**Three-phase hybrid stepper motor, 110 mm frame**

**Who needs it**
- A builder of feed axes and index tables, who supplies a large machine-tool manufacturer under yearly price talks.
- It positions without feedback, and motors must interchange with those already on its machines.

**Performance**
- 1.2° full step
- 20 N m holding torque at 6 A rms in each lead
- 17 N m when turning slowly; runs up to 1,000 rpm with falling torque
- No lost motion between rotor and output shaft
- Need not hold the load with power off

**Fits**
- Machine face: 110 mm square, recess 85 H8 and 4 mm deep
- M8 bolts put in from the motor's side, on circles of 128 to 132 mm
- Shaft 19 h6, ending 41 mm from the mounting face, with a 6 x 6 x 30 key
- Cable with M23 x 1 round plug, entering from the side: phases on pins 1, 3 and 5, earth on 7
- Existing drive with a 325 V DC bus

**Limits**
- Body up to 245 mm behind the mounting face
- Connector up to 80 mm from the shaft axis
- Mass up to 12.5 kg

**Loads and surroundings**
- 220 N across the shaft, 20 mm from the mounting face; 60 N along it
- Air up to 40 °C; insulation class B
- Oil mist and splashes, no immersion
- Bearings and shaft seal in standard sizes

**Volume and maker**
- 6,000 a year
- The maker has winding, machining, press and assembly shops, with outside suppliers for castings, forgings, plastics, rubber, sheet metal, finishing and standard parts.

**Design reasoning**

**Twenty newton metres inside a 110 mm square**

The step angle comes first. A three-phase hybrid makes six full steps per rotor tooth, so 50 teeth give 360 / (6 x 50) = 1.2°.

A smaller motor with a 4:1 gearbox could reach the torque. But gears bring backlash, and 1,000 rpm at the output would mean 4,000 at the rotor. I drive directly: the shaft is the rotor.

The frame limits the diameter. A tubular housing with a 3 mm wall would leave a core 104 mm across. With slot floors 49 mm from the axis, that is 3 mm of iron behind the slots. The poles are 7 mm wide and half the flux turns each way, so I want at least 3.5 mm. I leave the tube out and let the core be the outside of the motor, 109 mm across, clamped between two shields by four M6 screws. That leaves 5.5 mm at the flats, less 0.3 at the weld grooves. The screw holes stand behind poles, with 3.7 mm of iron in front of them.

The corners are notched for the M8 mounting bolts. At the flange the wall stands 10 mm from a bolt on the 132 circle and 8 mm from one on the 128, so a 13 mm head fits. The flange has slots along its diagonals to cover the 128 to 132 range.

The rotor is 67.8 mm across. One magnet with long toothed halves would be simplest, but its flux would be spread too thin. A ring magnet of 60 x 25.2 mm has a face of 2,330 mm². Against halves 15.5 mm long it feeds 42 stator teeth x 1.7 x 15.5 = 1,107 mm² of tooth face; against 62 mm halves it would have to feed four times that. So I use short stacks, each a magnet between two segments of 31 sheets.

I estimate 20.3 to 21.5 N m for four stacks. Three would give about 16. Five would add 36.5 mm and over 2 kg, which breaks both the length and the mass limit. Four it is, in a core of 300 sheets, 150 mm long. The mean shear at the gap is 20 N m / (2 x 448 cm³) = 22 kPa.

The twelve poles stand 30° apart, which is 4 1/6 rotor tooth pitches. Giving them four and three teeth in turn adds half a pitch, so neighbours are two thirds of a pitch apart. Every third pole is then in step, and four coils of equal polarity make a phase.

**Copper and heat**

Each pole gets 41 turns of 1.0 mm wire in five layers. About 2 mm remains between neighbouring coils at the inner end of the slot; a sixth full layer would touch. I join the phases in delta, so each carries 6 / √3 = 3.5 A. Star would need about 24 turns of 1.3 mm wire for the same effect, which is stiffer to wind through a slot mouth of 5.7 mm.

A phase has 56.8 m of wire: 0.0172 x 56.8 / 0.785 = 1.24 ohm. The loss is 3 x 3.46² x 1.24 = 45 W cold, about 60 W hot. Over 0.1 m² of sides at 10 W/m²K that is 60 K above the air. The sides then reach 100 °C in 40 °C air. The copper is hotter still and iron loss comes on top; until both are worked out, class B's 130 °C isn't shown.

At 1,000 rpm the phases alternate at 833 Hz. With an estimated 22 mH, the reactance is 115 ohm, and 230 V rms from the bus drives only 2 A, before counting the turning rotor's own voltage, about 20 x 105 / (3 x 3.46) = 200 V. Torque must fall there.

**A tenth of a millimetre all round**

The air gap is 0.1 mm, so centring decides the shields. Each has a turned ring, 67.98 mm, that enters the honed 68 H6 bore by 2 mm, with its axis in a zone 0.02 across round that of its bearing seat. At the limits the gap loses 0.024 in the ring's play, 0.010 in position, 0.015 in the front seat, 0.010 in the bearing, 0.005 in rotor run-out and 0.004 in shaft bending. About 0.03 mm is left, less the run-out of the bearing rings and the bending by magnetic pull.

The bearings are 165 mm apart, a 6204 in front and a 6203 behind. The side load puts 220 x 199 / 165 = 265 N on the front one and 45 N on the rear, small loads for both. A wave washer pushes the rear outer ring forward with 70 N, through the shaft to the front bearing and its circlip. With the shaft level and the washer at its nominal height, the 60 N inward push does not overcome that. With the shaft pointing up, the rotor's weight adds about 37 N, and the front outer ring moves back 0.05 mm onto a shoulder. With it pointing down, the circlip carries about 70 + 60 + 37 = 167 N.

The shaft is stainless 303, because a magnetic shaft would short the ring magnets. At the keyway I take the largest circle left, 15.5 mm: 16 x 20,000 / (π x 15.5³) = 27 MPa. Tripled for the keyway's corners it is 82 MPa, and 303 yields in shear at about 120. The key presses on the driven hub with about 35 MPa.

At 5 N m each tie screw pulls about 5 / (0.2 x 0.006) = 4.2 kN. Friction of 0.15 on four of them, at 50 mm radius, holds about 125 N m against the motor's 20.

**What the yearly number pays for**

The motors take 1.8 million stator sheets and 1.5 million rotor sheets a year, so both get progressive dies. The stator's bore slug cannot become a rotor sheet: the bore needs honing stock and the rotor grinding stock, and only 0.2 mm lies between their diameters.

Shields and cover are die cast in A380, which asks for draft, even walls, and machining stock on the faces that are cut afterwards. The end insulators are moulded in glass-filled nylon, slot liners and wedges are formed polyester film, and the lead grommet is moulded silicone. The shaft and a small spacer bush are turned. Magnets, bearings, seal, key, screws and receptacle are bought.

**Closing it, and getting the wires out**

The core is stacked and welded, insulated, wound and varnished; only then is the bore honed. The rotor is bonded on the shaft and ground on its teeth. It goes in from the front with the front shield already on, unmagnetised, so that nothing pulls it against the bore. Once the tie screws are tight, one pulse along the axis magnetises all four rings.

Nine series links and three delta links lie behind the rear end turns, reaching 15.4 mm past the core in a room 16.5 mm deep. Three leads pass through the grommet to a service loop in the rear cover, long enough to solder the receptacle outside. The earth lead has its own screw on a bare pad of the rear shield and more slack than the phases, so it comes taut last.

The shaft seal can be changed from the front, once the key is out. Changing a bearing leaves a magnetised rotor loose in its 0.1 mm gap, which is workshop work with a guide.

**Against the brief**

- Step of 1.2° and no lost motion: met, by tooth count and direct drive, with the rotor's bond to the shaft loaded to only about 0.2 MPa.
- Holding torque: to be tested. The low end of my estimate is only 0.3 N m over the target. If it falls short, the segments must grow, within the 25 mm and 1.5 kg left.
- 17 N m at low speed, and running to 1,000 rpm: to be tested. The 0.5 mm sheet will also heat at 833 Hz.
- Shaft loads: met, with 265 N on the front bearing, inward thrust held by the preload or, beyond it, by the shoulder, and outward thrust by the circlip.
- Mounting: met. The pilot is 84.95 to 85 mm and 3.5 high; the slots take M8 over both circles.
- Shaft and key: met, 18.987 to 19 mm, ending at 41 mm.
- Plug, pins and drive bus: met, with a receptacle rated at 630 V and 15 A; the winding's insulation still needs a high-voltage test.
- Length, connector and mass: met, at 220 mm, 71 mm and 11 kg.
- Class B at 40 °C: to be tested.
- Oil mist: to be tested. The shaft has a lip seal and the connector an O-ring, but the shields and the cover meet their neighbours metal to metal, without a gasket. Those seams are my weakest seals; if oil passes, they need sealant, which isn't in the model yet.
- Standard bearings and seal: met, 6204, 6203 and 20 x 47 x 7.
- Power off: there is no brake, and only the magnets' detent holds the shaft. The brief allows it, but a vertical axis needs a brake elsewhere.
- Price: not shown; the parts have yet to be costed.

Still open is the gap left at the limits, 0.03 mm at best. It depends on honing, grinding and both shields being right together. Ring run-out and magnetic pull must be worked out before release; if they use it up, the shields need tighter tolerances.

design.py (build123d, millimetres) builds the pieces and their assembly, and ends with product, the parts list, where each made piece names the folder of its shop programs. Its other words: bodies: what moves as one, the first standing still; joins: how the copies of a body hold; joints: a tree, each at 0 in the pose drawn; flexible: thin and springy; cables: drawn only; order: each copy with the way it comes from, and how far; show: about six seconds of the product at work; stands: false if it is held, hung or bolted down; mounted: what a wall, door or bench holds; in_place: wound, tied or threaded where it sits; carries: the load of its use; yearly: how many are made in a year; spec: the ratings, loads, sizes and flows of such a product; drives: what moves each axis; tools: tool points with their payload; tolerances: datums, sizes and fits that matter, by piece. Part 1 of 2:

FILE: design.py
"""Three-phase hybrid stepper motor: 110 mm frame, 1.2 degree step, 20 N m, 6 A."""
import math

from build123d import *


# Round pieces are built about Z, which points back from the flange face; Y is up, angles are seen from the rear.

# Stations along the axis
FLANGE_T = 9
CORE_Z = 21
SHEET = 0.5
STATOR_SHEETS = 300
CORE_L = STATOR_SHEETS * SHEET
CORE_END = CORE_Z + CORE_L
REAR_L = 19
COVER_Z = CORE_END + REAR_L
BODY_L = 220
COVER_L = BODY_L - COVER_Z

# Flange and mounting face: 110 frame, pilot 85 h8, M8 bolts on a circle of 132 (93.3 square)
FLANGE = 110
FLANGE_R = 7
AXIS_HEIGHT = FLANGE / 2
PILOT_D = 84.98
PILOT_LIMITS = (84.95, 85)
PILOT_H = 3.5
MOUNT_CIRCLES = (128, 132)
MOUNT_W = 10
MOUNT_DRAFT = 3
POCKET_RADII = (27, 39)
POCKET_DEPTH = 6.8
POCKET_R = 2
RIB_W = 4
RIB_ANGLES = range(30, 360, 60)

# Notched body
CORE_W = 109
LOBE_W = 72
LOBE_R = 2.5
NOTCH_R = 11
TIE_CIRCLE = 112
TIE_ANGLE = 30
TIE_HOLE = 6.6
TIE_THREAD = 6
TIE_L = 180
TIE_SINK_D = 11
TIE_SINK = 8
TIE_BOSS_D = 14
FREE_CORNER = 90 - TIE_ANGLE  # the corner of each lobe that has no screw
WELD_GROOVE = (2, 0.3)  # width, depth
WELD_OFFSET = 2.5

# Die castings
STOCK = 0.5  # machining stock
CORE_STOCK = 0.3  # at the mouth of a cored hole
DRAFT_OUT = 1.5
DRAFT_IN = 2.5
DRAFT_SHORT = 3.5
BORE_DRAFT = 2
CAST_R = 1
WEB = 2.7
ROOM_FLAT = 51  # room for the end turns
ROOM_CORNERS = [(ROOM_FLAT, 22.8, 2), (45.7, 22.8, 3), (37.4, 37.4, 5), (33, 43, 5), (33, ROOM_FLAT, 2.5)]  # one quarter, round its tie boss
REGISTER_D = 67.98  # enters the stator bore
REGISTER_L = 2
REGISTER_RUNOUT = 0.5
REGISTER_POSITION = 0.02  # to the bearing seat
LEAD_IN = 0.5
EDGE_BREAK = 0.3
FRONT_FLOOR = POCKET_DEPTH - PILOT_H + WEB
FRONT_HUB = ((26.5, 31.2), 3, 1.8)  # pockets between bearing hub and register ring: radii, rib, corner

# Rear shield; its own Z starts at the stator
REAR_W = 108.6
REAR_EDGE_R = 1.5
REAR_WEB = 2.5
REAR_HUB = ((23, 31.2), 5.5, 2.5)  # the ribs take the threads of cover and earth
REAR_RECESS = (28, 0.5)  # in the floor of the bearing seat: diameter, depth
WINDOW_R = 37.8  # for the phase leads
WINDOW_W = 4
WINDOW_ANGLES = (246, 319)
SPIGOT_RADII = (38.3, 40.3)  # centres the cover
SPIGOT_H = 2
SPIGOT_GAP = (239, 326)
SPIGOT_LUG = (17.6, 5, 1)  # enters the channel under the connector pad
COVER_CIRCLE = 55
COVER_ANGLES = (30, 150, 210, 330)
EARTH_ANGLE = 90
EARTH_PAD = (10, 1)  # diameter, height
COVER_THREAD = 4
COVER_THREAD_L = 9
COVER_DRILL_D = 3.3
COVER_DRILL_L = 11

# Rear cover; its own Z starts at the rear shield
COVER_D = 86
COVER_RIM = (89, 5)  # diameter, length
COVER_BORE = 81
COVER_WALL = 2.5
COVER_EDGE_R = 3
COVER_DRAFT = (1, 2)  # outside, inside
WELL_D = 8  # sunk seats of the cover screws
WELL_WALL = 2
WELL_FLOOR = 3
COVER_HOLE = 4.5
PAD_W = 31
PAD_TOP = 49
PAD_CHANNEL = (18, 46, 2.5)  # width, height and corner of the hollow under the pad
PAD_HOLE = 17.5
PAD_THREAD = 3
PAD_THREAD_L = 5.6
PAD_DRILL_D = 2.5
PAD_DRILL_L = 7

# Stator magnetics
POLES = 12
POLE_STEP = 360 / POLES
BORE_D = 68
POLE_W = 7
SHOE_BACK = 36.9
SHOE_HALF = 6.9
SLOT_FLOOR = 49
SLOT_R = 0.6
POLE_TEETH = ((4, 6.9), (3, 7.2))  # teeth and their pitch on alternate poles
TOOTH_W = 1.7
TOOTH_H = 1.4
TOOTH_ROOT_R = 0.4
PEG_CIRCLE = 98
PEG_HOLE = 2.6

# Insulation and winding
LINER_T = 0.5  # thinnest film profile that can be drawn
LINER_R = 0.4
WEDGE_T = 0.5
WEDGE_FROM = 5  # from the middle of each pole
INSULATOR_T = 1.5
INSULATOR_WALL = 1.3
GUARD_H = 9
RIM_H = 7
PEG = (2.5, 2.5)  # diameter, length
MOULD_DRAFT = 1
WIRE_D = 1.0
WIRE_PITCH = 1.06  # over the enamel
LAYERS = 5
LAYER_TURNS = 8
COIL_FIRST = SLOT_FLOOR - LINER_T - WIRE_D / 2 - 0.03
COIL_HALF = POLE_W / 2 + LINER_T + WIRE_D / 2
COIL_OVERHANG = INSULATOR_T - LINER_T + 0.05
END_TURN_STEPS = 8
COIL_TAIL = 9  # past the core

# Rotor
AIR_GAP = 0.1
ROTOR_D = BORE_D - 2 * AIR_GAP
ROTOR_TEETH = 50
ROTOR_Z = CORE_Z + REGISTER_L + 1
STACKS = 4
SEGMENT_SHEETS = 31
SEGMENT_L = SEGMENT_SHEETS * SHEET
MAGNET = (60, 25.2, 3.5)  # outside, bore, thickness
SPACER = (60, 25.2, 2)  # outside, bore, thickness
STACK_PITCH = 2 * SEGMENT_L + MAGNET[2] + SPACER[2]
ROTOR_END = ROTOR_Z + STACKS * STACK_PITCH - SPACER[2]
ROTOR_BORE = 25
TAB = (3.9, 11.2)  # width, distance from the axis
STACKING_HOLES = (36, 5, 4)  # circle, diameter, count

# Bearings: the 6204 in front is held both ways, the 6203 behind slides under a wave washer; seats in the lower part of H7, journals in that of k6
FRONT_BEARING = (20, 47, 14, 28.6)  # bore, outside, width, inner ring
REAR_BEARING = (17, 40, 12, 24.4)
BALL_SHARE = 0.29  # ball diameter over the difference of outside and bore
SEAT_PLAY = 0.01
JOURNAL_GRIP = 0.01
FRONT_SEAT_LIMITS = (47, 47.018)
REAR_SEAT_LIMITS = (40, 40.016)
FRONT_JOURNAL_LIMITS = (20.002, 20.011)
REAR_JOURNAL_LIMITS = (17.001, 17.01)
FRONT_BEARING_Z = CORE_Z - FRONT_BEARING[2]
REAR_BEARING_Z = CORE_END + 2
SHOULDER_D = 41  # behind the front bearing
END_PLAY = 0.05  # of that bearing between circlip and shoulder
SHOULDER_Z = CORE_Z + END_PLAY
CIRCLIP_T = 1.75  # DIN 472 47 x 1.75
CIRCLIP_GROOVE = (49.5, 1.85)
CIRCLIP_Z = FRONT_BEARING_Z - CIRCLIP_T
SEAL_W = 7
SEAL_GRIP = 0.2  # DIN 3760 oversize of the rubber rim
WAVE = (39.6, 33.2, 0.5, 1.9)  # outside, inside, sheet, working height
WAVE_BITE = 0.15  # 3.55 high when free; drawn this far into ring and shim
SHIM = (39.8, 28, 0.5)  # DIN 988
WAVE_Z = REAR_BEARING_Z + REAR_BEARING[2]
REAR_SEAT_L = WAVE_Z + WAVE[3] + SHIM[2] - CORE_END

# Shaft: end 19 h6 with a DIN 6885 keyway 6 P9 and DIN 332 A centre holes
SHAFT_D = 18.99
SHAFT_LIMITS = (18.987, 19)
SHAFT_OUT = 41
SHAFT_STEP = 5.5
SHAFT_END = WAVE_Z
COLLAR_D = 28
SHAFT_BODY_D = 24.97
SHAFT_BODY_END = ROTOR_END - 0.3
RELIEF_GROOVE = (1.1, 0.3)  # at the ground shoulders: width, depth
CENTRE_HOLE = (2, 4.25, 5)  # drill, mouth, depth
KEY = (6, 6, 30)
KEYWAY_W = 5.97
KEY_FLOOR = 6
KEY_ANGLE = 145
INDEX_GROOVE = (4, 11)  # width, distance from the axis
BUSH = (34, 22, 17.05, 2.5)  # disc, nose, bore, disc thickness

# Receptacle: M23 x 1 coupling thread, square flange
PLUG_Z = (COVER_Z + BODY_L) / 2
PLUG_FLANGE = (29, 2.5, 3)  # across, thickness, corner radius; stands 0.5 clear of the rear shield
PLUG_SCREWS = 23
PLUG_HOLE = 3.2
PLUG_D = 23
PLUG_BORE = 20
PLUG_H = 22
PLUG_THREAD_END = 6
PLUG_TAIL = (17.2, 6)  # diameter, length
INSERT_D = 15
INSERT_TOP = 8
PIN_CIRCLE = 10
PIN_D = 1.6
PIN_TOP = 17
CUP = (2.4, 4)  # diameter, length
O_RING = (18, 1.5)  # bore, cord
O_RING_SEAT = (21.3, 1.15)  # diameter, depth: 23 % squeeze with the flange down on the pad

# Fasteners and wiring
TIE_SCREW = (TIE_THREAD, TIE_L, 10, 5)  # thread, length, head, key
TIE_THREAD_L = 24
COVER_SCREW = (COVER_THREAD, 10, 7, 3)
PLUG_SCREW = (PAD_THREAD, 8, 5.6, 2.4)  # thread, length, head, its height
EARTH_SCREW = (COVER_THREAD, 8, 8, 3.1)
LOCK_M6 = (9.9, 6.1, 1.6)  # DIN 7980: outside, bore, thickness
LOCK_M4 = (7, 4.1, 1.2)
LOCK_M3 = (5.6, 3.1, 1)
TERMINAL_T = 0.75
TERMINAL_L = 17
TERMINAL_BARREL = 3.3
LINK_D = 1.3
LEAD_D = 2
LINK_HEIGHTS = (4.3, 5.75)  # series and delta links behind the coil tails
FIRST_POLE = 330
LEAD_POLES = (12, 11, 10)  # the corners U, V and W of the delta
SERVICE_LOOP = (14, 8)  # half width, half pitch: lets the receptacle out for soldering
GROMMET_FLANGE = (5, 1)  # width, thickness
GROMMET_BARB = (0.35, 0.8, 30)  # overhang, length, lead-in angle

ON_FLOOR = (Align.CENTER, Align.CENTER, Align.MIN)
HANGING = (Align.CENTER, Align.CENTER, Align.MAX)
OVER = Rot(180, 0, 0)


def slope(degrees):
    return math.tan(math.radians(degrees))


def turned(x, y, degrees):
    c, s = math.cos(math.radians(degrees)), math.sin(math.radians(degrees))
    return x * c - y * s, x * s + y * c


def level(z):
    return Plane.XY.offset(z)


def rounded_outline(corners):
    """A face from corners (x, y) or (x, y, radius)."""
    with BuildSketch(mode=Mode.PRIVATE) as outline:
        with BuildLine():
            Polyline(*[c[:2] for c in corners], close=True)
        make_face()
        for radius in sorted({c[2] for c in corners if len(c) > 2}):
            spots = [Vector(c[:2]) for c in corners if c[2:] == (radius,)]
            fillet([v for v in outline.vertices() if any((Vector(v) - p).length < 1e-4 for p in spots)], radius)
    face = outline.face()
    return face if face.normal_at().Z > 0 else -face


def revolved(points):
    """A solid of revolution about Z from corners (radius, z) or (radius, z, rounding)."""
    with BuildPart(mode=Mode.PRIVATE) as solid:
        with BuildSketch(Plane.XZ):
            add(rounded_outline(points))
        revolve(axis=Axis.Z)
    return solid.part


def drafted(sketch, z0, z1, draft, end_radius=0):
    """Each face of the sketch drawn from z0 to z1, narrowing by the draft, with its far edge rounded."""
    solids = []
    for face in sketch.faces():
        face = Pos(0, 0, z0) * (face if face.normal_at().Z * (z1 - z0) > 0 else -face)
        solid = Solid.extrude_taper(face, (0, 0, z1 - z0), draft)
        if end_radius:
            solid = solid.fillet(end_radius, solid.faces().sort_by(Axis.Z)[-1 if z1 > z0 else 0].edges())
        solids.append(solid)
    return solids


def body_corners(width):
    """The square with four notched corners."""
    flat, lobe = width / 2, (LOBE_W + width - CORE_W) / 2
    return [(*turned(x, y, a), r) for a in range(0, 360, 90) for x, y, r in ((flat, lobe, LOBE_R), (lobe, lobe, NOTCH_R), (lobe, flat, LOBE_R))]


def twelve_sided(flat, radius):
    return rounded_outline([(*turned(flat, flat * slope(POLE_STEP / 2), k * POLE_STEP), radius) for k in range(POLES)])


def sectors(radii, rib, corner):
    """Six pockets between two circles, parted by ribs."""
    with BuildSketch(mode=Mode.PRIVATE) as pockets:
        Circle(radii[1])
        Circle(radii[0], mode=Mode.SUBTRACT)
        for angle in RIB_ANGLES[:3]:
            Rectangle(3 * radii[1], rib, rotation=angle, mode=Mode.SUBTRACT)
        fillet([v for v in pockets.vertices() if abs(v.Y) > 1e-4], corner)
    return pockets.sketch


def discs(spots, diameter):
    with BuildSketch(mode=Mode.PRIVATE) as circles:
        with Locations(*spots):
            Circle(diameter / 2)
    return circles.sketch


TIES = [turned(TIE_CIRCLE / 2, 0, TIE_ANGLE + a) for a in range(0, 360, 90)]
PEGS = [turned(PEG_CIRCLE / 2, 0, FREE_CORNER + a) for a in (0, 180)]
COVER_SCREWS = [turned(COVER_CIRCLE / 2, 0, a) for a in COVER_ANGLES]
EARTH = turned(COVER_CIRCLE / 2, 0, EARTH_ANGLE)
PAD_SCREWS = [(sx * PLUG_SCREWS / 2, sy * PLUG_SCREWS / 2) for sx, sy in ((1, 1), (-1, 1), (-1, -1), (1, -1))]
RING_R = BORE_D / 2 + 0.4  # the register ring as cast, at its tip


def register_cut(face_z, way):
    """What the lathe takes off a shield on the stator's side; way points into the stator."""
    r, tip = REGISTER_D / 2, face_z + way * REGISTER_L
    root, far = face_z - way * REGISTER_RUNOUT, tip + way * 2
    return revolved([(0, far), (0, tip), (r - LEAD_IN, tip), (r, tip - way * LEAD_IN), (r, root), (r + 2, root), (r + 2, face_z), (FLANGE, face_z), (FLANGE, far)])


def room_outline():
    return rounded_outline([(*turned(x, y, a), r) for a in range(0, 360, 90) for x, y, r in ROOM_CORNERS])


def hub_and_room(mouth, floor, tip):
    """The hub of a shield, and the room round it for the end turns."""
    hub, = drafted(discs([(0, 0)], 2 * RING_R), tip, floor + math.copysign(STOCK, floor - mouth), -DRAFT_OUT)
    room = (drafted(room_outline(), mouth, floor, DRAFT_IN)[0] - hub).solid()
    return hub, room.fillet(CAST_R, room.faces().sort_by(Axis.Z)[-1 if floor > mouth else 0].edges())


def make_front_casting():
    face, tip, top = -STOCK, -PILOT_H - STOCK, CORE_Z + REGISTER_L + STOCK
    step, bore, neck = SHOULDER_Z - STOCK, FRONT_BEARING[1] / 2 - CORE_STOCK, SHOULDER_D / 2 - CORE_STOCK
    hub, room = hub_and_room(CORE_Z + STOCK, FRONT_FLOOR, top)
    with BuildPart() as casting:
        with BuildSketch(mode=Mode.PRIVATE) as flange:
            RectangleRounded(FLANGE, FLANGE, FLANGE_R)
        add(drafted(flange.sketch, face, FLANGE_T, DRAFT_OUT))
        add(drafted(rounded_outline(body_corners(FLANGE)), face, CORE_Z + STOCK, DRAFT_OUT))
        pilot = PILOT_D / 2 + STOCK
        add(revolved([(0, tip), (pilot - PILOT_H * slope(DRAFT_IN), tip), (pilot, face, CAST_R), (pilot + 2, face), (pilot + 2, 0), (0, 0)]))
        # room for the end turns, with the hub and the bosses under the screw heads
        add(hub)
        add(room, mode=Mode.SUBTRACT)
        add(drafted(sectors(*FRONT_HUB), top, FRONT_FLOOR + CAST_R, DRAFT_IN, 0.8 * CAST_R), mode=Mode.SUBTRACT)
        with BuildPart(mode=Mode.PRIVATE) as bosses:
            add(drafted(discs(TIES, TIE_BOSS_D), FRONT_FLOOR - STOCK, TIE_SINK + WEB, DRAFT_SHORT))
            Box(2 * ROOM_FLAT + 2, 2 * ROOM_FLAT + 2, CORE_Z, align=ON_FLOOR, mode=Mode.INTERSECT)
        add(bosses.part)
        # pockets of the pilot, and the cored bore
        add(drafted(sectors(POCKET_RADII, RIB_W, POCKET_R), tip, POCKET_DEPTH - PILOT_H, DRAFT_SHORT, CAST_R), mode=Mode.SUBTRACT)
        add(revolved([(0, tip), (bore, tip), (bore - (step - tip) * slope(BORE_DRAFT), step, CAST_R / 2), (neck, step), (neck - (top - step) * slope(2 * DRAFT_SHORT), top), (0, top)]), mode=Mode.SUBTRACT)
        # mounting slots, and cored holes for the tie screws
        with BuildSketch(mode=Mode.PRIVATE) as slots:
            with PolarLocations(sum(MOUNT_CIRCLES) / 4, 4, 45):
                SlotCenterToCenter((MOUNT_CIRCLES[1] - MOUNT_CIRCLES[0]) / 2, MOUNT_W + 2 * STOCK * slope(MOUNT_DRAFT))
        add(drafted(slots.sketch, face, FLANGE_T, MOUNT_DRAFT), mode=Mode.SUBTRACT)
        add(drafted(discs(TIES, TIE_SINK_D - 2 * CORE_STOCK), face, TIE_SINK - STOCK, DRAFT_SHORT), mode=Mode.SUBTRACT)
        add(drafted(discs(TIES, TIE_HOLE - 2 * CORE_STOCK), CORE_Z + STOCK, TIE_SINK - STOCK, DRAFT_IN), mode=Mode.SUBTRACT)
    return casting.part


def make_front_shield():
    pilot, seat, top = PILOT_D / 2, (FRONT_BEARING[1] + SEAT_PLAY) / 2, CORE_Z + REGISTER_L
    groove_r, groove_end = CIRCLIP_GROOVE[0] / 2, CIRCLIP_Z + CIRCLIP_GROOVE[1]
    with BuildPart() as shield:
        add(make_front_casting())
        add(register_cut(CORE_Z, 1), mode=Mode.SUBTRACT)
        # flange face and pilot
        add(revolved([(0, -PILOT_H), (pilot - LEAD_IN, -PILOT_H), (pilot, LEAD_IN - PILOT_H), (pilot, 0), (FLANGE, 0), (FLANGE, -2 * PILOT_H), (0, -2 * PILOT_H)]), mode=Mode.SUBTRACT)
        # one bore for seal and bearing, with the circlip groove between them and a shoulder behind
        add(revolved([(0, -PILOT_H), (seat + EDGE_BREAK, -PILOT_H), (seat, EDGE_BREAK - PILOT_H), (seat, CIRCLIP_Z), (groove_r, CIRCLIP_Z), (groove_r, groove_end),
                      (seat, groove_end), (seat, SHOULDER_Z), (SHOULDER_D / 2, SHOULDER_Z), (SHOULDER_D / 2, top), (0, top)]), mode=Mode.SUBTRACT)
        with Locations(*[Pos(*p) * OVER for p in TIES]):
            CounterBoreHole(TIE_HOLE / 2, TIE_SINK_D / 2, TIE_SINK)
    return shield.part


def lead_window(width):
    with BuildSketch(mode=Mode.PRIVATE) as window:
        with BuildLine(mode=Mode.PRIVATE) as arc:
            CenterArc((0, 0), WINDOW_R, WINDOW_ANGLES[0], WINDOW_ANGLES[1] - WINDOW_ANGLES[0])
        SlotArc(arc.edge(), width)
    return window.sketch


def make_rear_casting():
    face, tip, floor = -STOCK, -REGISTER_L - STOCK, REAR_L - REAR_WEB
    hub, room = hub_and_room(face, floor, tip)
    with BuildPart() as casting:
        add(drafted(rounded_outline(body_corners(REAR_W)), face, REAR_L, DRAFT_OUT, REAR_EDGE_R))
        # room for the end turns, with the ribbed hub
        add(hub)
        add(room, mode=Mode.SUBTRACT)
        add(drafted(sectors(*REAR_HUB), tip, floor - STOCK, DRAFT_IN, CAST_R), mode=Mode.SUBTRACT)
        add(drafted(discs([(0, 0)], REAR_BEARING[1] - 2 * CORE_STOCK), tip, REAR_SEAT_L - STOCK, DRAFT_IN), mode=Mode.SUBTRACT)
        add(drafted(discs([(0, 0)], REAR_RECESS[0]), REAR_SEAT_L - STOCK, REAR_SEAT_L + REAR_RECESS[1], 3 * DRAFT_SHORT, CAST_R / 2), mode=Mode.SUBTRACT)
        # spigot for the cover, open at the lead window, with a lug that clocks the cover
        with BuildPart(mode=Mode.PRIVATE) as spigot:
            (inner, outer), crest, lean = SPIGOT_RADII, REAR_L + SPIGOT_H, SPIGOT_H * slope(2 * DRAFT_SHORT)
            add(revolved([(inner - 1, floor + 1), (outer + 1, floor + 1), (outer + 1, REAR_L), (outer, REAR_L, CAST_R / 2), (outer - lean, crest), (inner + lean, crest),
                          (inner, REAR_L, CAST_R / 2), (inner - 1, REAR_L)]))
            gap = rounded_outline([(0, 0), *[turned(CORE_W, 0, angle) for angle in SPIGOT_GAP]])
            add(drafted(gap, REAR_L + SPIGOT_H, REAR_L, 2 * DRAFT_SHORT), mode=Mode.SUBTRACT)
            with BuildSketch(mode=Mode.PRIVATE) as lug:
                with Locations((0, outer)):
                    RectangleRounded(*SPIGOT_LUG)
            add(drafted(lug.sketch, REAR_L, REAR_L + SPIGOT_H, 2 * DRAFT_SHORT))
        add(spigot.part)
        add(drafted(discs([EARTH], EARTH_PAD[0]), REAR_L, REAR_L + EARTH_PAD[1] + STOCK, 3 * DRAFT_SHORT))
        add(drafted(lead_window(WINDOW_W), REAR_L, floor, 2 * DRAFT_SHORT), mode=Mode.SUBTRACT)
        # cored leads for the tie threads
        core, mouth = (TIE_THREAD - 1) / 2 - CORE_STOCK, TIE_THREAD / 2 + EDGE_BREAK + STOCK
        waist = core - REAR_L / 2 * slope(DRAFT_SHORT)
        tie_lead = revolved([(0, face), (mouth, face), (core, face + mouth - core), (waist, REAR_L / 2), (core, REAR_L), (0, REAR_L)])
        with Locations(*TIES):
            add(tie_lead, mode=Mode.SUBTRACT)
    return casting.part


def make_rear_shield():
    seat, pad_top = (REAR_BEARING[1] + SEAT_PLAY) / 2, REAR_L + EARTH_PAD[1]
    with BuildPart() as shield:
        add(make_rear_casting())
        add(register_cut(0, -1), mode=Mode.SUBTRACT)
        add(revolved([(0, -REGISTER_L), (seat + LEAD_IN, -REGISTER_L), (seat, LEAD_IN - REGISTER_L), (seat, REAR_SEAT_L), (0, REAR_SEAT_L)]), mode=Mode.SUBTRACT)
        with Locations(*TIES):
            Hole(TIE_THREAD / 2)
        with Locations((*EARTH, pad_top)):  # bare face for the earth terminal
            Cylinder(EARTH_PAD[0] / 2, 2 * STOCK, align=ON_FLOOR, mode=Mode.SUBTRACT)
        with Locations(*[(*p, REAR_L) for p in COVER_SCREWS], (*EARTH, pad_top)):
            Cylinder(COVER_THREAD / 2, COVER_THREAD_L, align=HANGING, mode=Mode.SUBTRACT)
            Cylinder(COVER_DRILL_D / 2, COVER_DRILL_L, align=HANGING, mode=Mode.SUBTRACT)
    return shield.part


def make_cover_casting():
    ceiling = COVER_L - COVER_WALL
    with BuildPart() as casting:
        add(drafted(discs([(0, 0)], COVER_D), 0, COVER_L, COVER_DRAFT[0], COVER_EDGE_R))
        add(drafted(discs([(0, 0)], COVER_RIM[0]), 0, COVER_RIM[1], DRAFT_IN, CAST_R))
        pad_top = PAD_TOP + STOCK + COVER_L * slope(COVER_DRAFT[0]) / 2
        add(drafted(rounded_outline([(-PAD_W / 2, COVER_D / 3), (PAD_W / 2, COVER_D / 3), (PAD_W / 2, pad_top), (-PAD_W / 2, pad_top)]), 0, COVER_L, COVER_DRAFT[0]))
        # the inside, with a channel under the pad and four wells that bring the screw heads down to the shield
        with BuildSketch(mode=Mode.PRIVATE) as inside:
            Circle(COVER_BORE / 2)
            Rectangle(*PAD_CHANNEL[:2], align=(Align.CENTER, Align.MIN))
            fillet([v for v in inside.vertices() if v.Y > COVER_BORE / 4], PAD_CHANNEL[2])
        hollow = (drafted(inside.sketch, 0, ceiling, COVER_DRAFT[1])[0] - drafted(discs(COVER_SCREWS, WELL_D + 2 * WELL_WALL), 0, COVER_L, -COVER_DRAFT[1])).solid()
        add(hollow.fillet(CAST_R, hollow.faces().sort_by(Axis.Z)[-1].edges()), mode=Mode.SUBTRACT)
        mouth = COVER_BORE / 2  # lead-in over the spigot
        add(revolved([(mouth - 1, -1), (mouth + LEAD_IN + 1, -1), (mouth - 1, LEAD_IN + 1)]), mode=Mode.SUBTRACT)
        add(drafted(discs(COVER_SCREWS, WELL_D), WELL_FLOOR, COVER_L, -COVER_DRAFT[1]), mode=Mode.SUBTRACT)
        add(drafted(discs(COVER_SCREWS, COVER_HOLE), 0, WELL_FLOOR, -2 * DRAFT_SHORT), mode=Mode.SUBTRACT)
    return casting.part


PAD = Plane(origin=(0, PAD_TOP, COVER_L / 2), x_dir=(1, 0, 0), z_dir=(0, 1, 0))


def make_rear_cover():
    with BuildPart() as cover:
        add(make_cover_casting())
        with Locations(PAD):
            Box(2 * PAD_W, 2 * COVER_L, 4 * STOCK, align=ON_FLOOR, mode=Mode.SUBTRACT)
            Cylinder(PAD_HOLE / 2, PAD_TOP - COVER_D / 2.5, align=HANGING, mode=Mode.SUBTRACT)
            Cylinder(O_RING_SEAT[0] / 2, O_RING_SEAT[1], align=HANGING, mode=Mode.SUBTRACT)
            with Locations((0, 0, -O_RING_SEAT[1])):
                Cone(PAD_HOLE / 2 - EDGE_BREAK, PAD_HOLE / 2 + EDGE_BREAK, 2 * EDGE_BREAK, align=HANGING, mode=Mode.SUBTRACT)
            with Locations(*PAD_SCREWS):
                Cylinder(PAD_THREAD / 2, PAD_THREAD_L, align=HANGING, mode=Mode.SUBTRACT)
                Cylinder(PAD_DRILL_D / 2, PAD_DRILL_L, align=HANGING, mode=Mode.SUBTRACT)
    return cover.part


def tooth_gap(first, second, face_r, way):
    """The gap between two teeth at these angles on the radius face_r; way is 1 where it is cut outward."""
    def flank(angle, side, r, *corner):
        return (*turned(r, side * TOOTH_W / 2, angle), *corner)
    mouth, root = face_r - way * 0.8, face_r + way * TOOTH_H
    return [flank(first, 1, mouth), flank(first, 1, root, TOOTH_ROOT_R), flank(second, -1, root, TOOTH_ROOT_R), flank(second, -1, mouth)]


def pole_teeth(pole):
    count, pitch = POLE_TEETH[pole % 2]
    return [pole * POLE_STEP + (i - (count - 1) / 2) * pitch for i in range(count)]


def stator_gaps():
    return [tooth_gap(a, b, BORE_D / 2, 1) for pole in range(POLES) for a, b in zip(pole_teeth(pole), pole_teeth(pole)[1:])]


def stator_slot(pole):
    """The winding slot between a pole and the next, with its mouth between their shoes."""
    def wall(k, side):
        tooth = pole_teeth(k)[-1 if side > 0 else 0]
        mouth, root = (turned(BORE_D / 2 + d, side * TOOTH_W / 2, tooth) for d in (-0.8, TOOTH_H))
        shoe = turned(*root, -k * POLE_STEP)[1]
        own = [(SHOE_BACK, shoe), (SHOE_BACK, side * POLE_W / 2), (SLOT_FLOOR, side * POLE_W / 2)]
        return [mouth, root, *[(*turned(x, y, k * POLE_STEP), SLOT_R) for x, y in own]]
    apex = turned(SLOT_FLOOR, SLOT_FLOOR * slope(POLE_STEP / 2), pole * POLE_STEP)
    return [*wall(pole, 1), (*apex, SLOT_R), *wall(pole + 1, -1)[::-1]]


def stator_corners():
    """The body's outline with a shallow weld groove in each flat."""
    flat, (width, depth), corners = CORE_W / 2, WELD_GROOVE, body_corners(CORE_W)
    groove = [(flat, -WELD_OFFSET - width / 2), (flat - depth, -WELD_OFFSET, 1), (flat, -WELD_OFFSET + width / 2)]
    return [c for k in range(4) for c in [*[(*turned(*g[:2], 90 * k), *g[2:]) for g in groove], *corners[3 * k:3 * k + 3]]]


def make_stator_lamination():
    with BuildPart() as sheet:
        with BuildSketch():
            add(rounded_outline(stator_corners()))
            Circle(BORE_D / 2, mode=Mode.SUBTRACT)
            add([rounded_outline(c) for c in [*map(stator_slot, range(POLES)), *stator_gaps()]], mode=Mode.SUBTRACT)
            add(discs(TIES, TIE_HOLE), mode=Mode.SUBTRACT)
            add(discs(PEGS, PEG_HOLE), mode=Mode.SUBTRACT)
        extrude(amount=SHEET)
    return sheet.part


def rotor_gaps():
    """The teeth stand a quarter pitch off the tab, so a sheet that is turned over is half a pitch on."""
    pitch = 360 / ROTOR_TEETH
    return [tooth_gap((k + 0.25) * pitch, (k + 1.25) * pitch, ROTOR_D / 2, -1) for k in range(ROTOR_TEETH)]


STACKING = [turned(STACKING_HOLES[0] / 2, 0, 45 + k * 360 / STACKING_HOLES[2]) for k in range(STACKING_HOLES[2])]


def make_rotor_lamination():
    with BuildPart() as sheet:
        with BuildSketch():
            Circle(ROTOR_D / 2)
            add([rounded_outline(c) for c in rotor_gaps()], mode=Mode.SUBTRACT)
            Circle(ROTOR_BORE / 2, mode=Mode.SUBTRACT)
            with Locations((ROTOR_BORE / 2, 0)):
                RectangleRounded(ROTOR_BORE - 2 * TAB[1], TAB[0], TOOTH_ROOT_R)
            add(discs(STACKING, STACKING_HOLES[1]), mode=Mode.SUBTRACT)
        extrude(amount=SHEET)
    return sheet.part


def ring(outside, bore, thickness):
    with BuildPart() as washer:
        with BuildSketch():
            Circle(outside / 2)
            Circle(bore / 2, mode=Mode.SUBTRACT)
        extrude(amount=thickness)
    return washer.part


def make_stack_spacer():
    return ring(*SPACER)


def make_ring_magnet():
    return ring(*MAGNET)


def make_shim():
    return ring(*SHIM)


def shaft_profile():
    """Radius and station along the outside, from the output end to the rear end."""
    end, front, rear = SHAFT_D / 2, (FRONT_BEARING[0] + JOURNAL_GRIP) / 2, (REAR_BEARING[0] + JOURNAL_GRIP) / 2
    collar, body, c = COLLAR_D / 2, SHAFT_BODY_D / 2, LEAD_IN
    return [(end - c, -SHAFT_OUT), (end, c - SHAFT_OUT), (end, -SHAFT_STEP - 1), (front, -SHAFT_STEP), (front, CORE_Z), (collar, CORE_Z),
            (collar, ROTOR_Z), (body, ROTOR_Z), (body, SHAFT_BODY_END - c), (body - c, SHAFT_BODY_END), (rear, SHAFT_BODY_END), (rear, SHAFT_END - c), (rear - c, SHAFT_END)]


def shaft_reliefs():
    """Floor radius and first station of the groove at each ground shoulder."""
    width, depth = RELIEF_GROOVE
    return [(FRONT_BEARING[0] / 2 - depth, CORE_Z - width), (ROTOR_BORE / 2 - depth, ROTOR_Z), (REAR_BEARING[0] / 2 - depth, SHAFT_BODY_END)]


def make_shaft():
    drill, mouth, depth = CENTRE_HOLE[0] / 2, CENTRE_HOLE[1] / 2, CENTRE_HOLE[2]
    centre = [(0, depth + drill / slope(59)), (drill, depth), (drill, (mouth - drill) / slope(30)), (mouth, 0)]
    with BuildPart() as shaft:
        add(revolved([*[(r, z - SHAFT_OUT) for r, z in centre], *shaft_profile(), *[(r, SHAFT_END - z) for r, z in centre[::-1]]]))
        for r, z in shaft_reliefs():
            add(revolved([(r, z), (COLLAR_D, z), (COLLAR_D, z + RELIEF_GROOVE[0]), (r, z + RELIEF_GROOVE[0])]), mode=Mode.SUBTRACT)
        with BuildSketch(Plane.YZ.offset(KEY_FLOOR)):  # keyway, open at the end
            with Locations((0, -SHAFT_OUT)):
                SlotOverall(2 * KEY[2], KEYWAY_W, rotation=90)
        extrude(amount=KEY[1], mode=Mode.SUBTRACT)
        with BuildSketch(Plane.YZ.offset(INDEX_GROOVE[1])):  # groove for the tabs of the rotor sheets
            with Locations((0, (ROTOR_Z + REAR_BEARING_Z) / 2)):
                SlotCenterToCenter(REAR_BEARING_Z - ROTOR_Z, INDEX_GROOVE[0], rotation=90)
        extrude(amount=COLLAR_D, mode=Mode.SUBTRACT)
    return shaft.part


def make_spacer_bush():
    disc, nose, bore, length, c = BUSH[0] / 2, BUSH[1] / 2, BUSH[2] / 2, REAR_BEARING_Z - ROTOR_END, EDGE_BREAK
    with BuildPart() as bush:
        add(revolved([(bore + LEAD_IN, 0), (disc, 0), (disc, BUSH[3] - c), (disc - c, BUSH[3]), (nose, BUSH[3]), (nose, length - c), (nose - c, length), (bore, length), (bore, LEAD_IN)]))
    return bush.part


def folded_film(face_line, thickness, inner_radius):
    """A strip as long as the insulated core, folded along Z; face_line is its outer face."""
    with BuildPart() as film:
        with BuildSketch():
            with BuildLine(mode=Mode.PRIVATE) as outer:
                FilletPolyline(*face_line, radius=inner_radius + thickness)
            add(Face(outer.wire().offset_2d(thickness, side=Side.LEFT)))
        extrude(amount=CORE_L + 2 * INSULATOR_T, dir=(0, 0, 1))
    return film.part


def mirrored_in_slot(half, apex):
    """Points beside the pole at 0 degrees, the slot's middle, and the same points beside the next pole."""
    return [*half, (apex, apex * slope(POLE_STEP / 2)), *[turned(x, -y, POLE_STEP) for x, y in half[::-1]]]


LINER_LINE = mirrored_in_slot([(SHOE_BACK, SHOE_HALF), (SHOE_BACK, POLE_W / 2), (SLOT_FLOOR, POLE_W / 2)], SLOT_FLOOR)
WEDGE_LINE = mirrored_in_slot([(SHOE_BACK + LINER_T + WEDGE_T, WEDGE_FROM)], SHOE_BACK + LINER_T + WEDGE_T)


def make_slot_liner():
    return folded_film(LINER_LINE, LINER_T, LINER_R)


def make_slot_wedge():
    return folded_film(WEDGE_LINE, WEDGE_T, 2 * WEDGE_T)


def make_end_insulator():
    half, guard, wall = POLE_W / 2, SHOE_BACK - INSULATOR_WALL, INSULATOR_WALL
    with BuildPart(mode=Mode.PRIVATE) as pole:
        # a hollow round nose for the wire, and a guard that keeps it out of the bore
        with BuildSketch(Plane.YZ.offset(SHOE_BACK - wall / 2)):
            with Locations((0, INSULATOR_T)):
                Circle(half)
                Rectangle(POLE_W, INSULATOR_T, align=(Align.CENTER, Align.MAX))
            Rectangle(2 * POLE_W, POLE_W, align=(Align.CENTER, Align.MAX), mode=Mode.SUBTRACT)
        extrude(amount=SLOT_FLOOR - SHOE_BACK + wall)
        add(drafted(rounded_outline([(guard, -SHOE_HALF), (SHOE_BACK, -SHOE_HALF), (SHOE_BACK, SHOE_HALF), (guard, SHOE_HALF)]), 0, GUARD_H, MOULD_DRAFT))
        with BuildSketch(mode=Mode.PRIVATE) as hollow:
            with Locations(((SHOE_BACK + PEG_CIRCLE / 2 - PEG[0] / 2) / 2, 0)):
                RectangleRounded(PEG_CIRCLE / 2 - PEG[0] / 2 - SHOE_BACK - 0.6, POLE_W - 2 * wall, 1.8)
        add(drafted(hollow.sketch, 0, INSULATOR_T + half - wall - 0.3, 2 * MOULD_DRAFT, 1.5), mode=Mode.SUBTRACT)
    with BuildPart() as insulator:
        add(drafted(twelve_sided(SLOT_FLOOR + wall, 2), 0, RIM_H, MOULD_DRAFT))
        add(drafted(twelve_sided(SLOT_FLOOR, SLOT_R), 0, RIM_H, -MOULD_DRAFT), mode=Mode.SUBTRACT)
        with PolarLocations(0, POLES):
            add(pole.part)
        add(drafted(discs(PEGS, PEG[0]), 0, -PEG[1], MOULD_DRAFT, 0.4))
    return insulator.part


def coil_legs():
    """Where each straight leg of the wire lies, in winding order: (along the pole, across it)."""
    legs, place = [(COIL_FIRST, -COIL_HALF)], COIL_FIRST - WIRE_PITCH
    for layer in range(LAYERS):
        half = COIL_HALF + layer * WIRE_PITCH
        for _ in range(LAYER_TURNS):
            legs.append((place, half))
            place += WIRE_PITCH if layer % 2 else -WIRE_PITCH
            legs.append((place, -half))
    return [*legs, (place, half)]


def make_coil():
    """One wire, down one side of the pole and up the other; both tails leave at the rear."""
    legs, tail = coil_legs(), CORE_L + COIL_TAIL
    step = 180 / END_TURN_STEPS
    points = [Vector(*legs[0], tail)]
    for k, (leg, following) in enumerate(zip(legs, legs[1:])):
        z, way = (CORE_L + COIL_OVERHANG, 1) if k % 2 else (-COIL_OVERHANG, -1)
        middle, half = (Vector(*leg, z) + Vector(*following, z)) / 2, (Vector(leg) - Vector(following)) / 2
        for i in range(END_TURN_STEPS):
            across, along = turned(1 / math.cos(math.radians(step / 2)), 0, (i + 0.5) * step)
            points.append(middle + half * across + Vector(0, 0, way * half.length * along))
    with BuildPart() as coil:
        with BuildLine() as path:
            Polyline(*points, (*legs[-1], tail))
        with BuildSketch(level(tail)):
            with Locations(legs[0]):
                RegularPolygon(WIRE_D / 2, 6)
        sweep(path=path.wire(), transition=Transition.RIGHT, clean=False)
    return coil.part


def make_lead_grommet():
    """Lines the window of the rear shield and holds the three phase leads; its own Z starts at the shield's back."""
    (overhang, length, lead_in), throat = GROMMET_BARB, WINDOW_W - 2 * REAR_WEB * slope(2 * DRAFT_SHORT)
    with BuildPart() as grommet:
        add(drafted(lead_window(GROMMET_FLANGE[0]), 0, GROMMET_FLANGE[1], DRAFT_SHORT))
        add(drafted(lead_window(WINDOW_W), 0, -REAR_WEB, 2 * DRAFT_SHORT))
        add(drafted(lead_window(throat + 2 * overhang), -REAR_WEB, -REAR_WEB - length, lead_in))
        with Locations(*[turned(WINDOW_R, 0, coil_end(pole, -1)[1]) for pole in LEAD_POLES]):
            Hole(LEAD_D / 2)
    return grommet.part


# Bought parts

def make_o_ring():
    with BuildPart() as o_ring:
        Torus(sum(O_RING) / 2, O_RING[1] / 2)
    return o_ring.part


def make_receptacle_shell():
    r, bore, tail = PLUG_D / 2, PLUG_BORE / 2, PLUG_TAIL[0] / 2
    with BuildPart() as shell:
        with BuildSketch():
            RectangleRounded(PLUG_FLANGE[0], PLUG_FLANGE[0], PLUG_FLANGE[2])
            Circle(INSERT_D / 2, mode=Mode.SUBTRACT)
            add(discs(PAD_SCREWS, PLUG_HOLE), mode=Mode.SUBTRACT)
        extrude(amount=PLUG_FLANGE[1])
        add(revolved([(INSERT_D / 2, -PLUG_TAIL[1]), (tail - LEAD_IN, -PLUG_TAIL[1]), (tail, LEAD_IN - PLUG_TAIL[1]), (tail, 1), (r - 0.7, 1), (r - 0.7, PLUG_THREAD_END - 0.7), (r, PLUG_THREAD_END),
                      (r, PLUG_H - 1.5), (r - 0.7, PLUG_H), (bore + 0.2, PLUG_H), (bore, PLUG_H - 0.2), (bore, INSERT_TOP), (INSERT_D / 2, INSERT_TOP)]))
        for z in range(PLUG_THREAD_END + 1, PLUG_H - 1):  # the coupling thread as rings
            add(revolved([(r, z - 0.3), (r - 0.3, z), (r, z + 0.3), (r + 1, z)]), mode=Mode.SUBTRACT)
        with Locations((bore - 0.3, 0, INSERT_TOP)):  # the key that clocks the plug
            Box(1.6, 2, PLUG_H - INSERT_TOP - 1.5, align=ON_FLOOR)
    return shell.part


PINS = {number: turned(PIN_CIRCLE / 2 * (number != 4), 0, angle) for number, angle in zip(range(1, 8), (0, -60, 60, 0, -120, 120, 180))}


def make_receptacle_insert():
    with BuildPart() as insert:
        with BuildSketch(level(-PLUG_TAIL[1])):
            Circle(INSERT_D / 2)
            add(discs(PINS.values(), PIN_D), mode=Mode.SUBTRACT)
        extrude(amount=PLUG_TAIL[1] + INSERT_TOP)
    return insert.part


def make_receptacle_pin():
    r, cup, back = PIN_D / 2, CUP[0] / 2, -PLUG_TAIL[1]
    with BuildPart() as pin:
        add(revolved([(0, back - 1), (r, back - 1), (r, back - CUP[1]), (cup, back - CUP[1]), (cup, back), (r, back), (r, PIN_TOP), (0, PIN_TOP)]))
        fillet(pin.edges().sort_by(Axis.Z)[-1], 0.7)
    return pin.part


def inner_ring(bore, outside, width, shoulder):
    with BuildPart() as race:
        add(ring(shoulder, bore, width))
        chamfer(race.edges().filter_by(GeomType.CIRCLE).group_by(SortBy.RADIUS)[0], 0.7)
        with Locations((0, 0, width / 2)):  # raceway
            Torus((bore + outside) / 4, BALL_SHARE * (outside - bore) / 2 + 0.02, mode=Mode.SUBTRACT)
    return race.part


def outer_ring(bore, outside, width, shoulder):
    """With its balls and both shields."""
    r, land, lip, c = outside / 2, (outside - shoulder + bore) / 2, shoulder / 2 + 0.02, 0.7
    with BuildPart() as race:
        add(revolved([(lip, 0.3), (land, 0.3), (land, 0), (r - c, 0), (r, c), (r, width - c), (r - c, width), (land, width), (land, width - 0.3), (lip, width - 0.3)]))
        with Locations((0, 0, width / 2)):  # the path of the balls
            Torus((bore + outside) / 4, BALL_SHARE * (outside - bore) / 2)
    return race.part


def make_shaft_seal():
    r, out, w = FRONT_BEARING[0] / 2, (FRONT_BEARING[1] + SEAL_GRIP) / 2, SEAL_W
    case = [(r + 3.6, 0), (out - 0.6, 0), (out, 0.6), (out, w - 0.7), (out - 0.5, w), (out - 1.8, w), (out - 2, 2)]
    lips = [(r + 2.4, 2), (r + 2.4, 6.6), (r + 1.6, 6.6), (r, 5), (r + 1.3, 2), (r, 0.8), (r, 0.3), (r + 1.8, 0.3), (r + 2.2, 0.8), (r + 3, 0.8)]
    with BuildPart() as seal:
        add(revolved([*case, *lips]))
    return seal.part


def make_circlip():
    outer, lug, back, hole, gap = CIRCLIP_GROOVE[0] / 2, 6.4, 4.4, 2.5, 7.3
    reach, across = outer - lug + hole, gap / 2 + hole
    turn = math.asin(across / reach)
    with BuildPart() as clip:
        with BuildSketch() as flat:
            Circle(outer + back)
            with Locations((0, -0.2 * back)):
                Circle(outer - 0.8 * back, mode=Mode.SUBTRACT)
            with Locations(Rot(0, 0, math.degrees(turn))):
                with Locations((-gap / 4, -outer)):
                    Rectangle(2 * hole + gap / 2, 2 * lug)
            mirror(about=Plane.YZ)
            Circle(outer, mode=Mode.INTERSECT)
            Rectangle(gap, 2 * outer, align=(Align.CENTER, Align.MAX), mode=Mode.SUBTRACT)
            fillet(flat.vertices(), 0.2 * back)
            add(discs([(side * across, -reach * math.cos(turn)) for side in (-1, 1)], hole), mode=Mode.SUBTRACT)
        extrude(amount=CIRCLIP_T)
    return clip.part


def make_wave_washer():
    def waved(diameter):
        rise = (WAVE[3] - WAVE[2]) / 2 + WAVE_BITE
        return Edge.make_spline([(*turned(diameter / 2, 0, a), rise + rise * math.cos(math.radians(3 * a))) for a in range(0, 360, 10)], periodic=True)
    with BuildPart() as washer:
        extrude(Face.make_surface_from_curves(waved(WAVE[1]), waved(WAVE[0])), amount=WAVE[2], dir=(0, 0, 1))
    return washer.part


def lock_washer(outside, bore, thickness):
    with BuildPart() as washer:
        add(ring(outside, bore, thickness))
        with Locations(Location((outside / 2, 0, thickness / 2), (30, 0, 0))):
            Box(outside / 2, 0.3, 4 * thickness, mode=Mode.SUBTRACT)
    return washer.part


def make_parallel_key():
    """Form C: one end square, one round. Its square end is at the origin."""
    with BuildPart() as key:
        with BuildSketch(Plane.YZ):
            SlotOverall(2 * KEY[2], KEY[0], rotation=90)
            Rectangle(KEY[0], KEY[2], align=(Align.CENTER, Align.MIN), mode=Mode.INTERSECT)
        extrude(amount=KEY[1])
        chamfer(key.faces().sort_by(Axis.X)[0].edges() + key.faces().sort_by(Axis.X)[-1].edges(), EDGE_BREAK)
    return key.part


def cap_screw(d, length, head, key):
    """ISO 4762."""
    with BuildPart() as screw:
        add(revolved([(0, -length), (0.4 * d, -length), (d / 2, 0.1 * d - length), (d / 2, 0), (head / 2, 0), (head / 2, 0.9 * d), (head / 2 - 0.1 * d, d), (0, d)]))
        with BuildSketch(level(d)):
            RegularPolygon(key / 2, 6, major_radius=False)
        extrude(amount=-0.55 * d, mode=Mode.SUBTRACT)
    return screw.part


def pan_screw(d, length, head, height):
    """ISO 7045."""
    with BuildPart() as screw:
        add(revolved([(0, -length), (0.38 * d, -length), (d / 2, 0.12 * d - length), (d / 2, 0), (head / 2, 0), (head / 2, height), (0, height)]))
        fillet(screw.edges().sort_by(Axis.Z)[-1], 0.55 * height)
        with BuildSketch(level(height)):
            Rectangle(0.52 * head, 0.22 * d)
            Rectangle(0.22 * d, 0.52 * head)
        extrude(amount=-0.6 * height, mode=Mode.SUBTRACT)
    return screw.part


def make_earth_terminal():
    with BuildPart() as terminal:
        with BuildSketch():
            Circle(4)
            Rectangle(6.8, 0.85 * TERMINAL_BARREL, align=(Align.MIN, Align.CENTER))
            Circle(2.15, mode=Mode.SUBTRACT)
        extrude(amount=TERMINAL_T)
        with BuildSketch(Plane.YZ.offset(6.2)):
            with Locations((0, TERMINAL_BARREL / 2)):
                Circle(TERMINAL_BARREL / 2)
                Circle(TERMINAL_BARREL / 2 - TERMINAL_T + 0.1, mode=Mode.SUBTRACT)
        extrude(amount=TERMINAL_L - 6.2)
    return terminal.part


# Placing

MOTOR = Location(Plane(origin=(0, 0, AXIS_HEIGHT), x_dir=(-1, 0, 0), z_dir=(0, 1, 0)))
ROTOR = MOTOR * Rot(0, 0, KEY_ANGLE)
PLUG = MOTOR * Pos(0, 0, COVER_Z) * Location(PAD)
TERMINAL = MOTOR * Pos(*EARTH, COVER_Z + EARTH_PAD[1]) * Rot(0, 0, EARTH_ANGLE + 180)
POLE_PLACES = [MOTOR * Rot(0, 0, k * POLE_STEP) for k in range(POLES)]
STACK_STARTS = [ROTOR_Z + k * STACK_PITCH for k in range(STACKS)]
ROTOR_SHEET_PLACES = [ROTOR * Pos(0, 0, z + (SEGMENT_L + MAGNET[2] + SHEET) * south + i * SHEET) * Rot(180 * south, 0, 0)
                      for z in STACK_STARTS for south in (0, 1) for i in range(SEGMENT_SHEETS)]


# Wiring, in the motor's own axes

def cable(d, finish, corners):
    """A cable along these corners, each rounded to a little over three diameters."""
    corners, stops = [Vector(c) for c in corners], []
    ways = [(b - a).normalized() for a, b in zip(corners, corners[1:])]
    for corner, before, after in zip(corners[1:], ways, ways[1:]):
        angle, radius = before.get_angle(after), 3.1 * d
        inward = (after - before).normalized()
        middle = corner + inward * radius * (1 / math.cos(math.radians(angle / 2)) - 1)
        reach, midway = radius * slope(angle / 2), (middle, (before + after).normalized())
        stops += [(corner - before * reach, before), midway, (corner + after * reach, after)] if angle > 20 else [midway]
    frame = Plane(MOTOR)
    through = [["frame", [round(v, 2) for v in frame.from_local_coords(at)], [round(v, 3) for v in frame.from_local_coords(way) - frame.origin]]
               for at, way in [(corners[0], ways[0]), *stops, (corners[-1], ways[-1])]]
    return {"d": d, "finish": finish, "through": through}


def coil_end(pole, leg):
    """Radius and angle of a coil's start (leg 0) or finish (leg -1); poles count from 1."""
    x, y = coil_legs()[leg]
    return math.hypot(x, y), FIRST_POLE + (pole - 1) * POLE_STEP + math.degrees(math.atan2(y, x))


def link(pole, next_pole, height, finish):
    """A sleeved link from the finish of one coil to the start of another, spiralling outward behind the end turns."""
    (r0, a0), (r1, a1), tail = coil_end(pole, -1), coil_end(next_pole, 0), CORE_END + COIL_TAIL
    span = (a1 - a0) % 360
    steps = max(round(span / 14), 1)
    run = [(*turned(r0 + (r1 - r0) * k / steps, 0, a0 + span * k / steps), tail + height) for k in range(steps + 1)]
    return cable(LINK_D, finish, [(*run[0][:2], tail), *run, (*run[-1][:2], tail)])


def solder_cup(number):
    x, y = PINS[number]
    return x, PAD_TOP - PLUG_TAIL[1] - CUP[1], PLUG_Z - y


def lead(pole, number, finish):
    """From the finish of a coil, through the grommet and in an S between the cover's wells to a pin."""
    (r, angle), (x, y, z), tail = coil_end(pole, -1), solder_cup(number), CORE_END + COIL_TAIL
    start, window, (side, half) = turned(r, 0, angle), turned(WINDOW_R, 0, angle), SERVICE_LOOP
    loop = [(-side, -3 * half), (-side, -half), (side, -half), (side, half), (x, 2 * half), (x, y)]
    return cable(LEAD_D, finish, [(*start, tail), (*start, tail + 2), (*window, tail + LINK_HEIGHTS[1]), (*window, z), *[(*p, z) for p in loop]])


def earth_lead():
    """Looped over the back of the shield, with more slack than the phases, so that it is the last to come taut."""
    (x, y, z), (side, half), low = solder_cup(7), SERVICE_LOOP, COVER_Z + EARTH_PAD[1] + TERMINAL_BARREL / 2
    loop = [(0, EARTH[1] - TERMINAL_L), (0, -3 * half), (-side, -3 * half), (-side, half / 2)]
    return cable(LEAD_D, "#8fb52a plastic", [*[(*p, low) for p in loop], (x, 2 * half, z), (x, y, z)])


def copies(name, count, first=1):
    return [f"{name}-{n}" for n in range(first, first + count)]


def one_by_one(names, way, travel):
    return [{"put": [name], "from": way, "travel": travel} for name in names]


def with_washers(kind, way, travel):
    """Four screws, each made ready with its lock washer on."""
    return [{"group": f"{kind} {k}", "steps": [{"put": [f"{kind} screw-{k}"]}, {"put": [f"{kind} lock washer-{k}"], "from": way, "travel": travel}]} for k in range(1, 5)]


def crosswise(kind, way, travel):
    return one_by_one([f"@{kind} {k}" for k in (1, 3, 2, 4)], way, travel)


def on_round(diameter, z, angle=90):
    return [*(round(v, 3) for v in turned(diameter / 2, 0, angle)), z]


def between_limits(diameter, z, limits):
    return {"at": on_round(diameter, z), "size": [round(limit - diameter, 3) for limit in limits]}


def shield_tolerances(face_z, way, bearing, limits, *others):
    """The bearing seat, and the ring that centres it in the stator; way points into the stator."""
    seat = between_limits(bearing[1] + SEAT_PLAY, face_z - way * bearing[2] / 2, limits)
    register = {"at": on_round(REGISTER_D, face_z + way * REGISTER_L / 2), "size": "js6", "position": REGISTER_POSITION}
    return {"datums": [[0, (ROOM_FLAT + REAR_W / 2) / 2, face_z], seat["at"]], "features": [seat, register, *others]}

STATOR_STACK = copies("Stator lamination", STATOR_SHEETS)
ROTOR_STACK = [name for k in range(STACKS) for name in (
    *copies("Stack spacer", min(k, 1), k),
    *copies("Rotor lamination", SEGMENT_SHEETS, 2 * k * SEGMENT_SHEETS + 1),
    f"Ring magnet-{k + 1}",
    *copies("Rotor lamination", SEGMENT_SHEETS, (2 * k + 1) * SEGMENT_SHEETS + 1))]
FRONT, REAR, UP, DOWN = [0, -1, 0], [0, 1, 0], [0, 0, 1], [0, 0, -1]
KEY_WAY = [math.cos(math.radians(180 - KEY_ANGLE)), 0, math.sin(math.radians(KEY_ANGLE))]
RECEPTACLE = "round flange receptacle, M23 x 1, 7 pins with solder cups, earth pin bonded to the shell, 630 V, 15 A"

if __name__ == "__main__":
    stator_lamination, rotor_lamination = make_stator_lamination(), make_rotor_lamination()
    liner, wedge, insulator, coil = make_slot_liner(), make_slot_wedge(), make_end_insulator(), make_coil()
    magnet, spacer, pin = make_ring_magnet(), make_stack_spacer(), make_receptacle_pin()
    tie_screw, tie_washer = cap_screw(*TIE_SCREW), lock_washer(*LOCK_M6)
    cover_screw, cover_washer = cap_screw(*COVER_SCREW), lock_washer(*LOCK_M4)
    plug_screw, plug_washer = pan_screw(*PLUG_SCREW), lock_washer(*LOCK_M3)
    assembly = Compound(children=[
        MOTOR * make_front_shield(),  # Front shield-1
        MOTOR * Pos(0, 0, CORE_END) * make_rear_shield(),  # Rear shield-1
        MOTOR * Pos(0, 0, COVER_Z) * make_rear_cover(),  # Rear cover-1
        *[MOTOR * Pos(0, 0, CORE_Z + i * SHEET) * stator_lamination for i in range(STATOR_SHEETS)],  # Stator lamination
        *[place * Pos(0, 0, CORE_Z - INSULATOR_T) * liner for place in POLE_PLACES],  # Slot liner
        MOTOR * Pos(0, 0, CORE_Z) * Rot(0, 0, 2 * FREE_CORNER) * OVER * insulator,  # End insulator-1
        MOTOR * Pos(0, 0, CORE_END) * insulator,  # End insulator-2
        *[place * Pos(0, 0, CORE_Z) * coil for place in POLE_PLACES],  # Coil
        *[place * Pos(0, 0, CORE_Z - INSULATOR_T) * wedge for place in POLE_PLACES],  # Slot wedge
        ROTOR * make_shaft(),  # Shaft-1
        *[place * rotor_lamination for place in ROTOR_SHEET_PLACES],  # Rotor lamination
        *[ROTOR * Pos(0, 0, z + SEGMENT_L) * magnet for z in STACK_STARTS],  # Ring magnet
        *[ROTOR * Pos(0, 0, z - SPACER[2]) * spacer for z in STACK_STARTS[1:]],  # Stack spacer
        ROTOR * Pos(0, 0, ROTOR_END) * make_spacer_bush(),  # Spacer bush-1
        ROTOR * Pos(KEY_FLOOR, 0, -SHAFT_OUT) * make_parallel_key(),  # Parallel key-1
        ROTOR * Pos(0, 0, FRONT_BEARING_Z) * inner_ring(*FRONT_BEARING),  # Front bearing inner ring-1
        MOTOR * Pos(0, 0, FRONT_BEARING_Z) * outer_ring(*FRONT_BEARING),  # Front bearing outer ring-1
        ROTOR * Pos(0, 0, REAR_BEARING_Z) * inner_ring(*REAR_BEARING),  # Rear bearing inner ring-1
        MOTOR * Pos(0, 0, REAR_BEARING_Z) * outer_ring(*REAR_BEARING),  # Rear bearing outer ring-1
        MOTOR * Pos(0, 0, CIRCLIP_Z) * make_circlip(),  # Circlip-1
        MOTOR * Pos(0, 0, CIRCLIP_Z - SEAL_W) * make_shaft_seal(),  # Shaft seal-1
        MOTOR * Pos(0, 0, WAVE_Z - WAVE_BITE) * make_wave_washer(),  # Wave washer-1
        MOTOR * Pos(0, 0, WAVE_Z + WAVE[3]) * make_shim(),  # Shim-1
        *[MOTOR * Pos(*p, TIE_SINK) * OVER * tie_washer for p in TIES],  # Tie lock washer
        *[MOTOR * Pos(*p, TIE_SINK - LOCK_M6[2]) * OVER * tie_screw for p in TIES],  # Tie screw
        *[MOTOR * Pos(*p, COVER_Z + WELL_FLOOR) * cover_washer for p in COVER_SCREWS],  # Cover lock washer
        *[MOTOR * Pos(*p, COVER_Z + WELL_FLOOR + LOCK_M4[2]) * cover_screw for p in COVER_SCREWS],  # Cover screw
        MOTOR * Pos(0, 0, COVER_Z) * make_lead_grommet(),  # Lead grommet-1
        TERMINAL * make_earth_terminal(),  # Earth terminal-1
        TERMINAL * Pos(0, 0, TERMINAL_T) * lock_washer(*LOCK_M4),  # Earth lock washer-1
        TERMINAL * Pos(0, 0, TERMINAL_T + LOCK_M4[2]) * pan_screw(*EARTH_SCREW),  # Earth screw-1
        PLUG * Pos(0, 0, -O_RING_SEAT[1] / 2) * make_o_ring(),  # Connector O-ring-1
        PLUG * make_receptacle_shell(),  # Receptacle shell-1
        PLUG * make_receptacle_insert(),  # Receptacle insert-1
        *[PLUG * Pos(*p) * pin for p in PINS.values()],  # Receptacle pin
        *[PLUG * Pos(*p, PLUG_FLANGE[1]) * plug_washer for p in PAD_SCREWS],  # Connector lock washer
        *[PLUG * Pos(*p, PLUG_FLANGE[1] + LOCK_M3[2]) * plug_screw for p in PAD_SCREWS],  # Connector screw
    ])

product = {
    "name": "Three-phase hybrid stepper motor, 110 mm frame, 20 N m",
    "yearly": 6000,
    "pieces": {
        # the front shield is black wherever it is not machined, its sides too
        "Front shield": {"folder": "front_shield", "material": "aluminium A380", "finish": "aluminium", "inside": "black paint"},
        "Rear shield": {"folder": "rear_shield", "material": "aluminium A380", "finish": "black paint",
                        "threads": [{"male": False, "d": TIE_THREAD, "pitch": 1, "from": [*p, 0], "to": [*p, REAR_L]} for p in TIES]},
        "Rear cover": {"folder": "rear_cover", "material": "aluminium A380", "finish": "black paint"},
        # only the outside of the welded stack is painted, not each sheet all over
        "Stator lamination": {"folder": "stator_lamination", "material": "electrical steel M400-50A", "finish": "black paint"},
        "Slot liner": {"folder": "slot_liner", "material": "PET", "finish": "#e9e4d0 plastic", "flexible": True},
        "Slot wedge": {"folder": "slot_wedge", "material": "PET", "finish": "#e9e4d0 plastic", "flexible": True},
        "End insulator": {"folder": "end_insulator", "material": "PA6-GF30 V0", "finish": "white plastic"},
        "Shaft": {"folder": "shaft", "material": "stainless steel 303", "finish": "stainless steel"},
        "Rotor lamination": {"folder": "rotor_lamination", "material": "electrical steel M400-50A", "finish": "bright steel"},
        "Stack spacer": {"folder": "stack_spacer", "material": "aluminium 5052-H32", "finish": "aluminium"},
        "Spacer bush": {"folder": "spacer_bush", "material": "aluminium 6061-T6", "finish": "aluminium"},
        "Lead grommet": {"folder": "lead_grommet", "material": "silicone", "finish": "black rubber"},
        # the wire is bought on a reel and wound on each pole; the piece is one wound coil
        "Coil": {"bought": "enamelled copper winding wire 1.0 mm, grade 2, 14.2 m", "material": "copper", "finish": "copper", "grams": 100},
        "Ring magnet": {"bought": "ring magnet 60 x 25.2 x 3.5, magnetised along, neodymium N35SH", "material": "neodymium", "finish": "nickel", "grams": 61},
        "Parallel key": {"bought": "parallel key DIN6885 C 6 x 6 x 30, steel C45", "material": "steel C45", "finish": "bright steel", "grams": 8.2},
        "Front bearing inner ring": {"bought": "BEARING 6204"},
        "Front bearing outer ring": {"bought": "BEARING 6204"},
        "Rear bearing inner ring": {"bought": "BEARING 6203"},
        "Rear bearing outer ring": {"bought": "BEARING 6203"},
        "Circlip": {"bought": "bore circlip DIN 472 47 x 1.75, groove 49.5 x 1.85", "material": "spring steel", "finish": "blackened spring steel", "grams": 6.5, "flexible": True},
        "Shaft seal": {"bought": "rotary shaft seal 20 x 47 x 7, type AS, nbr", "material": "rubber NBR", "finish": "black rubber", "grams": 17},
        "Wave washer": {"bought": "wave spring washer for bearing 6203, 39.6 x 33.2 x 0.5, 3.55 free, 70 N at 1.9", "material": "spring steel", "finish": "bright steel", "grams": 1.4, "flexible": True},
        "Shim": {"bought": "shim ring 28 x 40 x 0.5, steel, DIN 988", "material": "steel", "finish": "bright steel", "grams": 2.5},
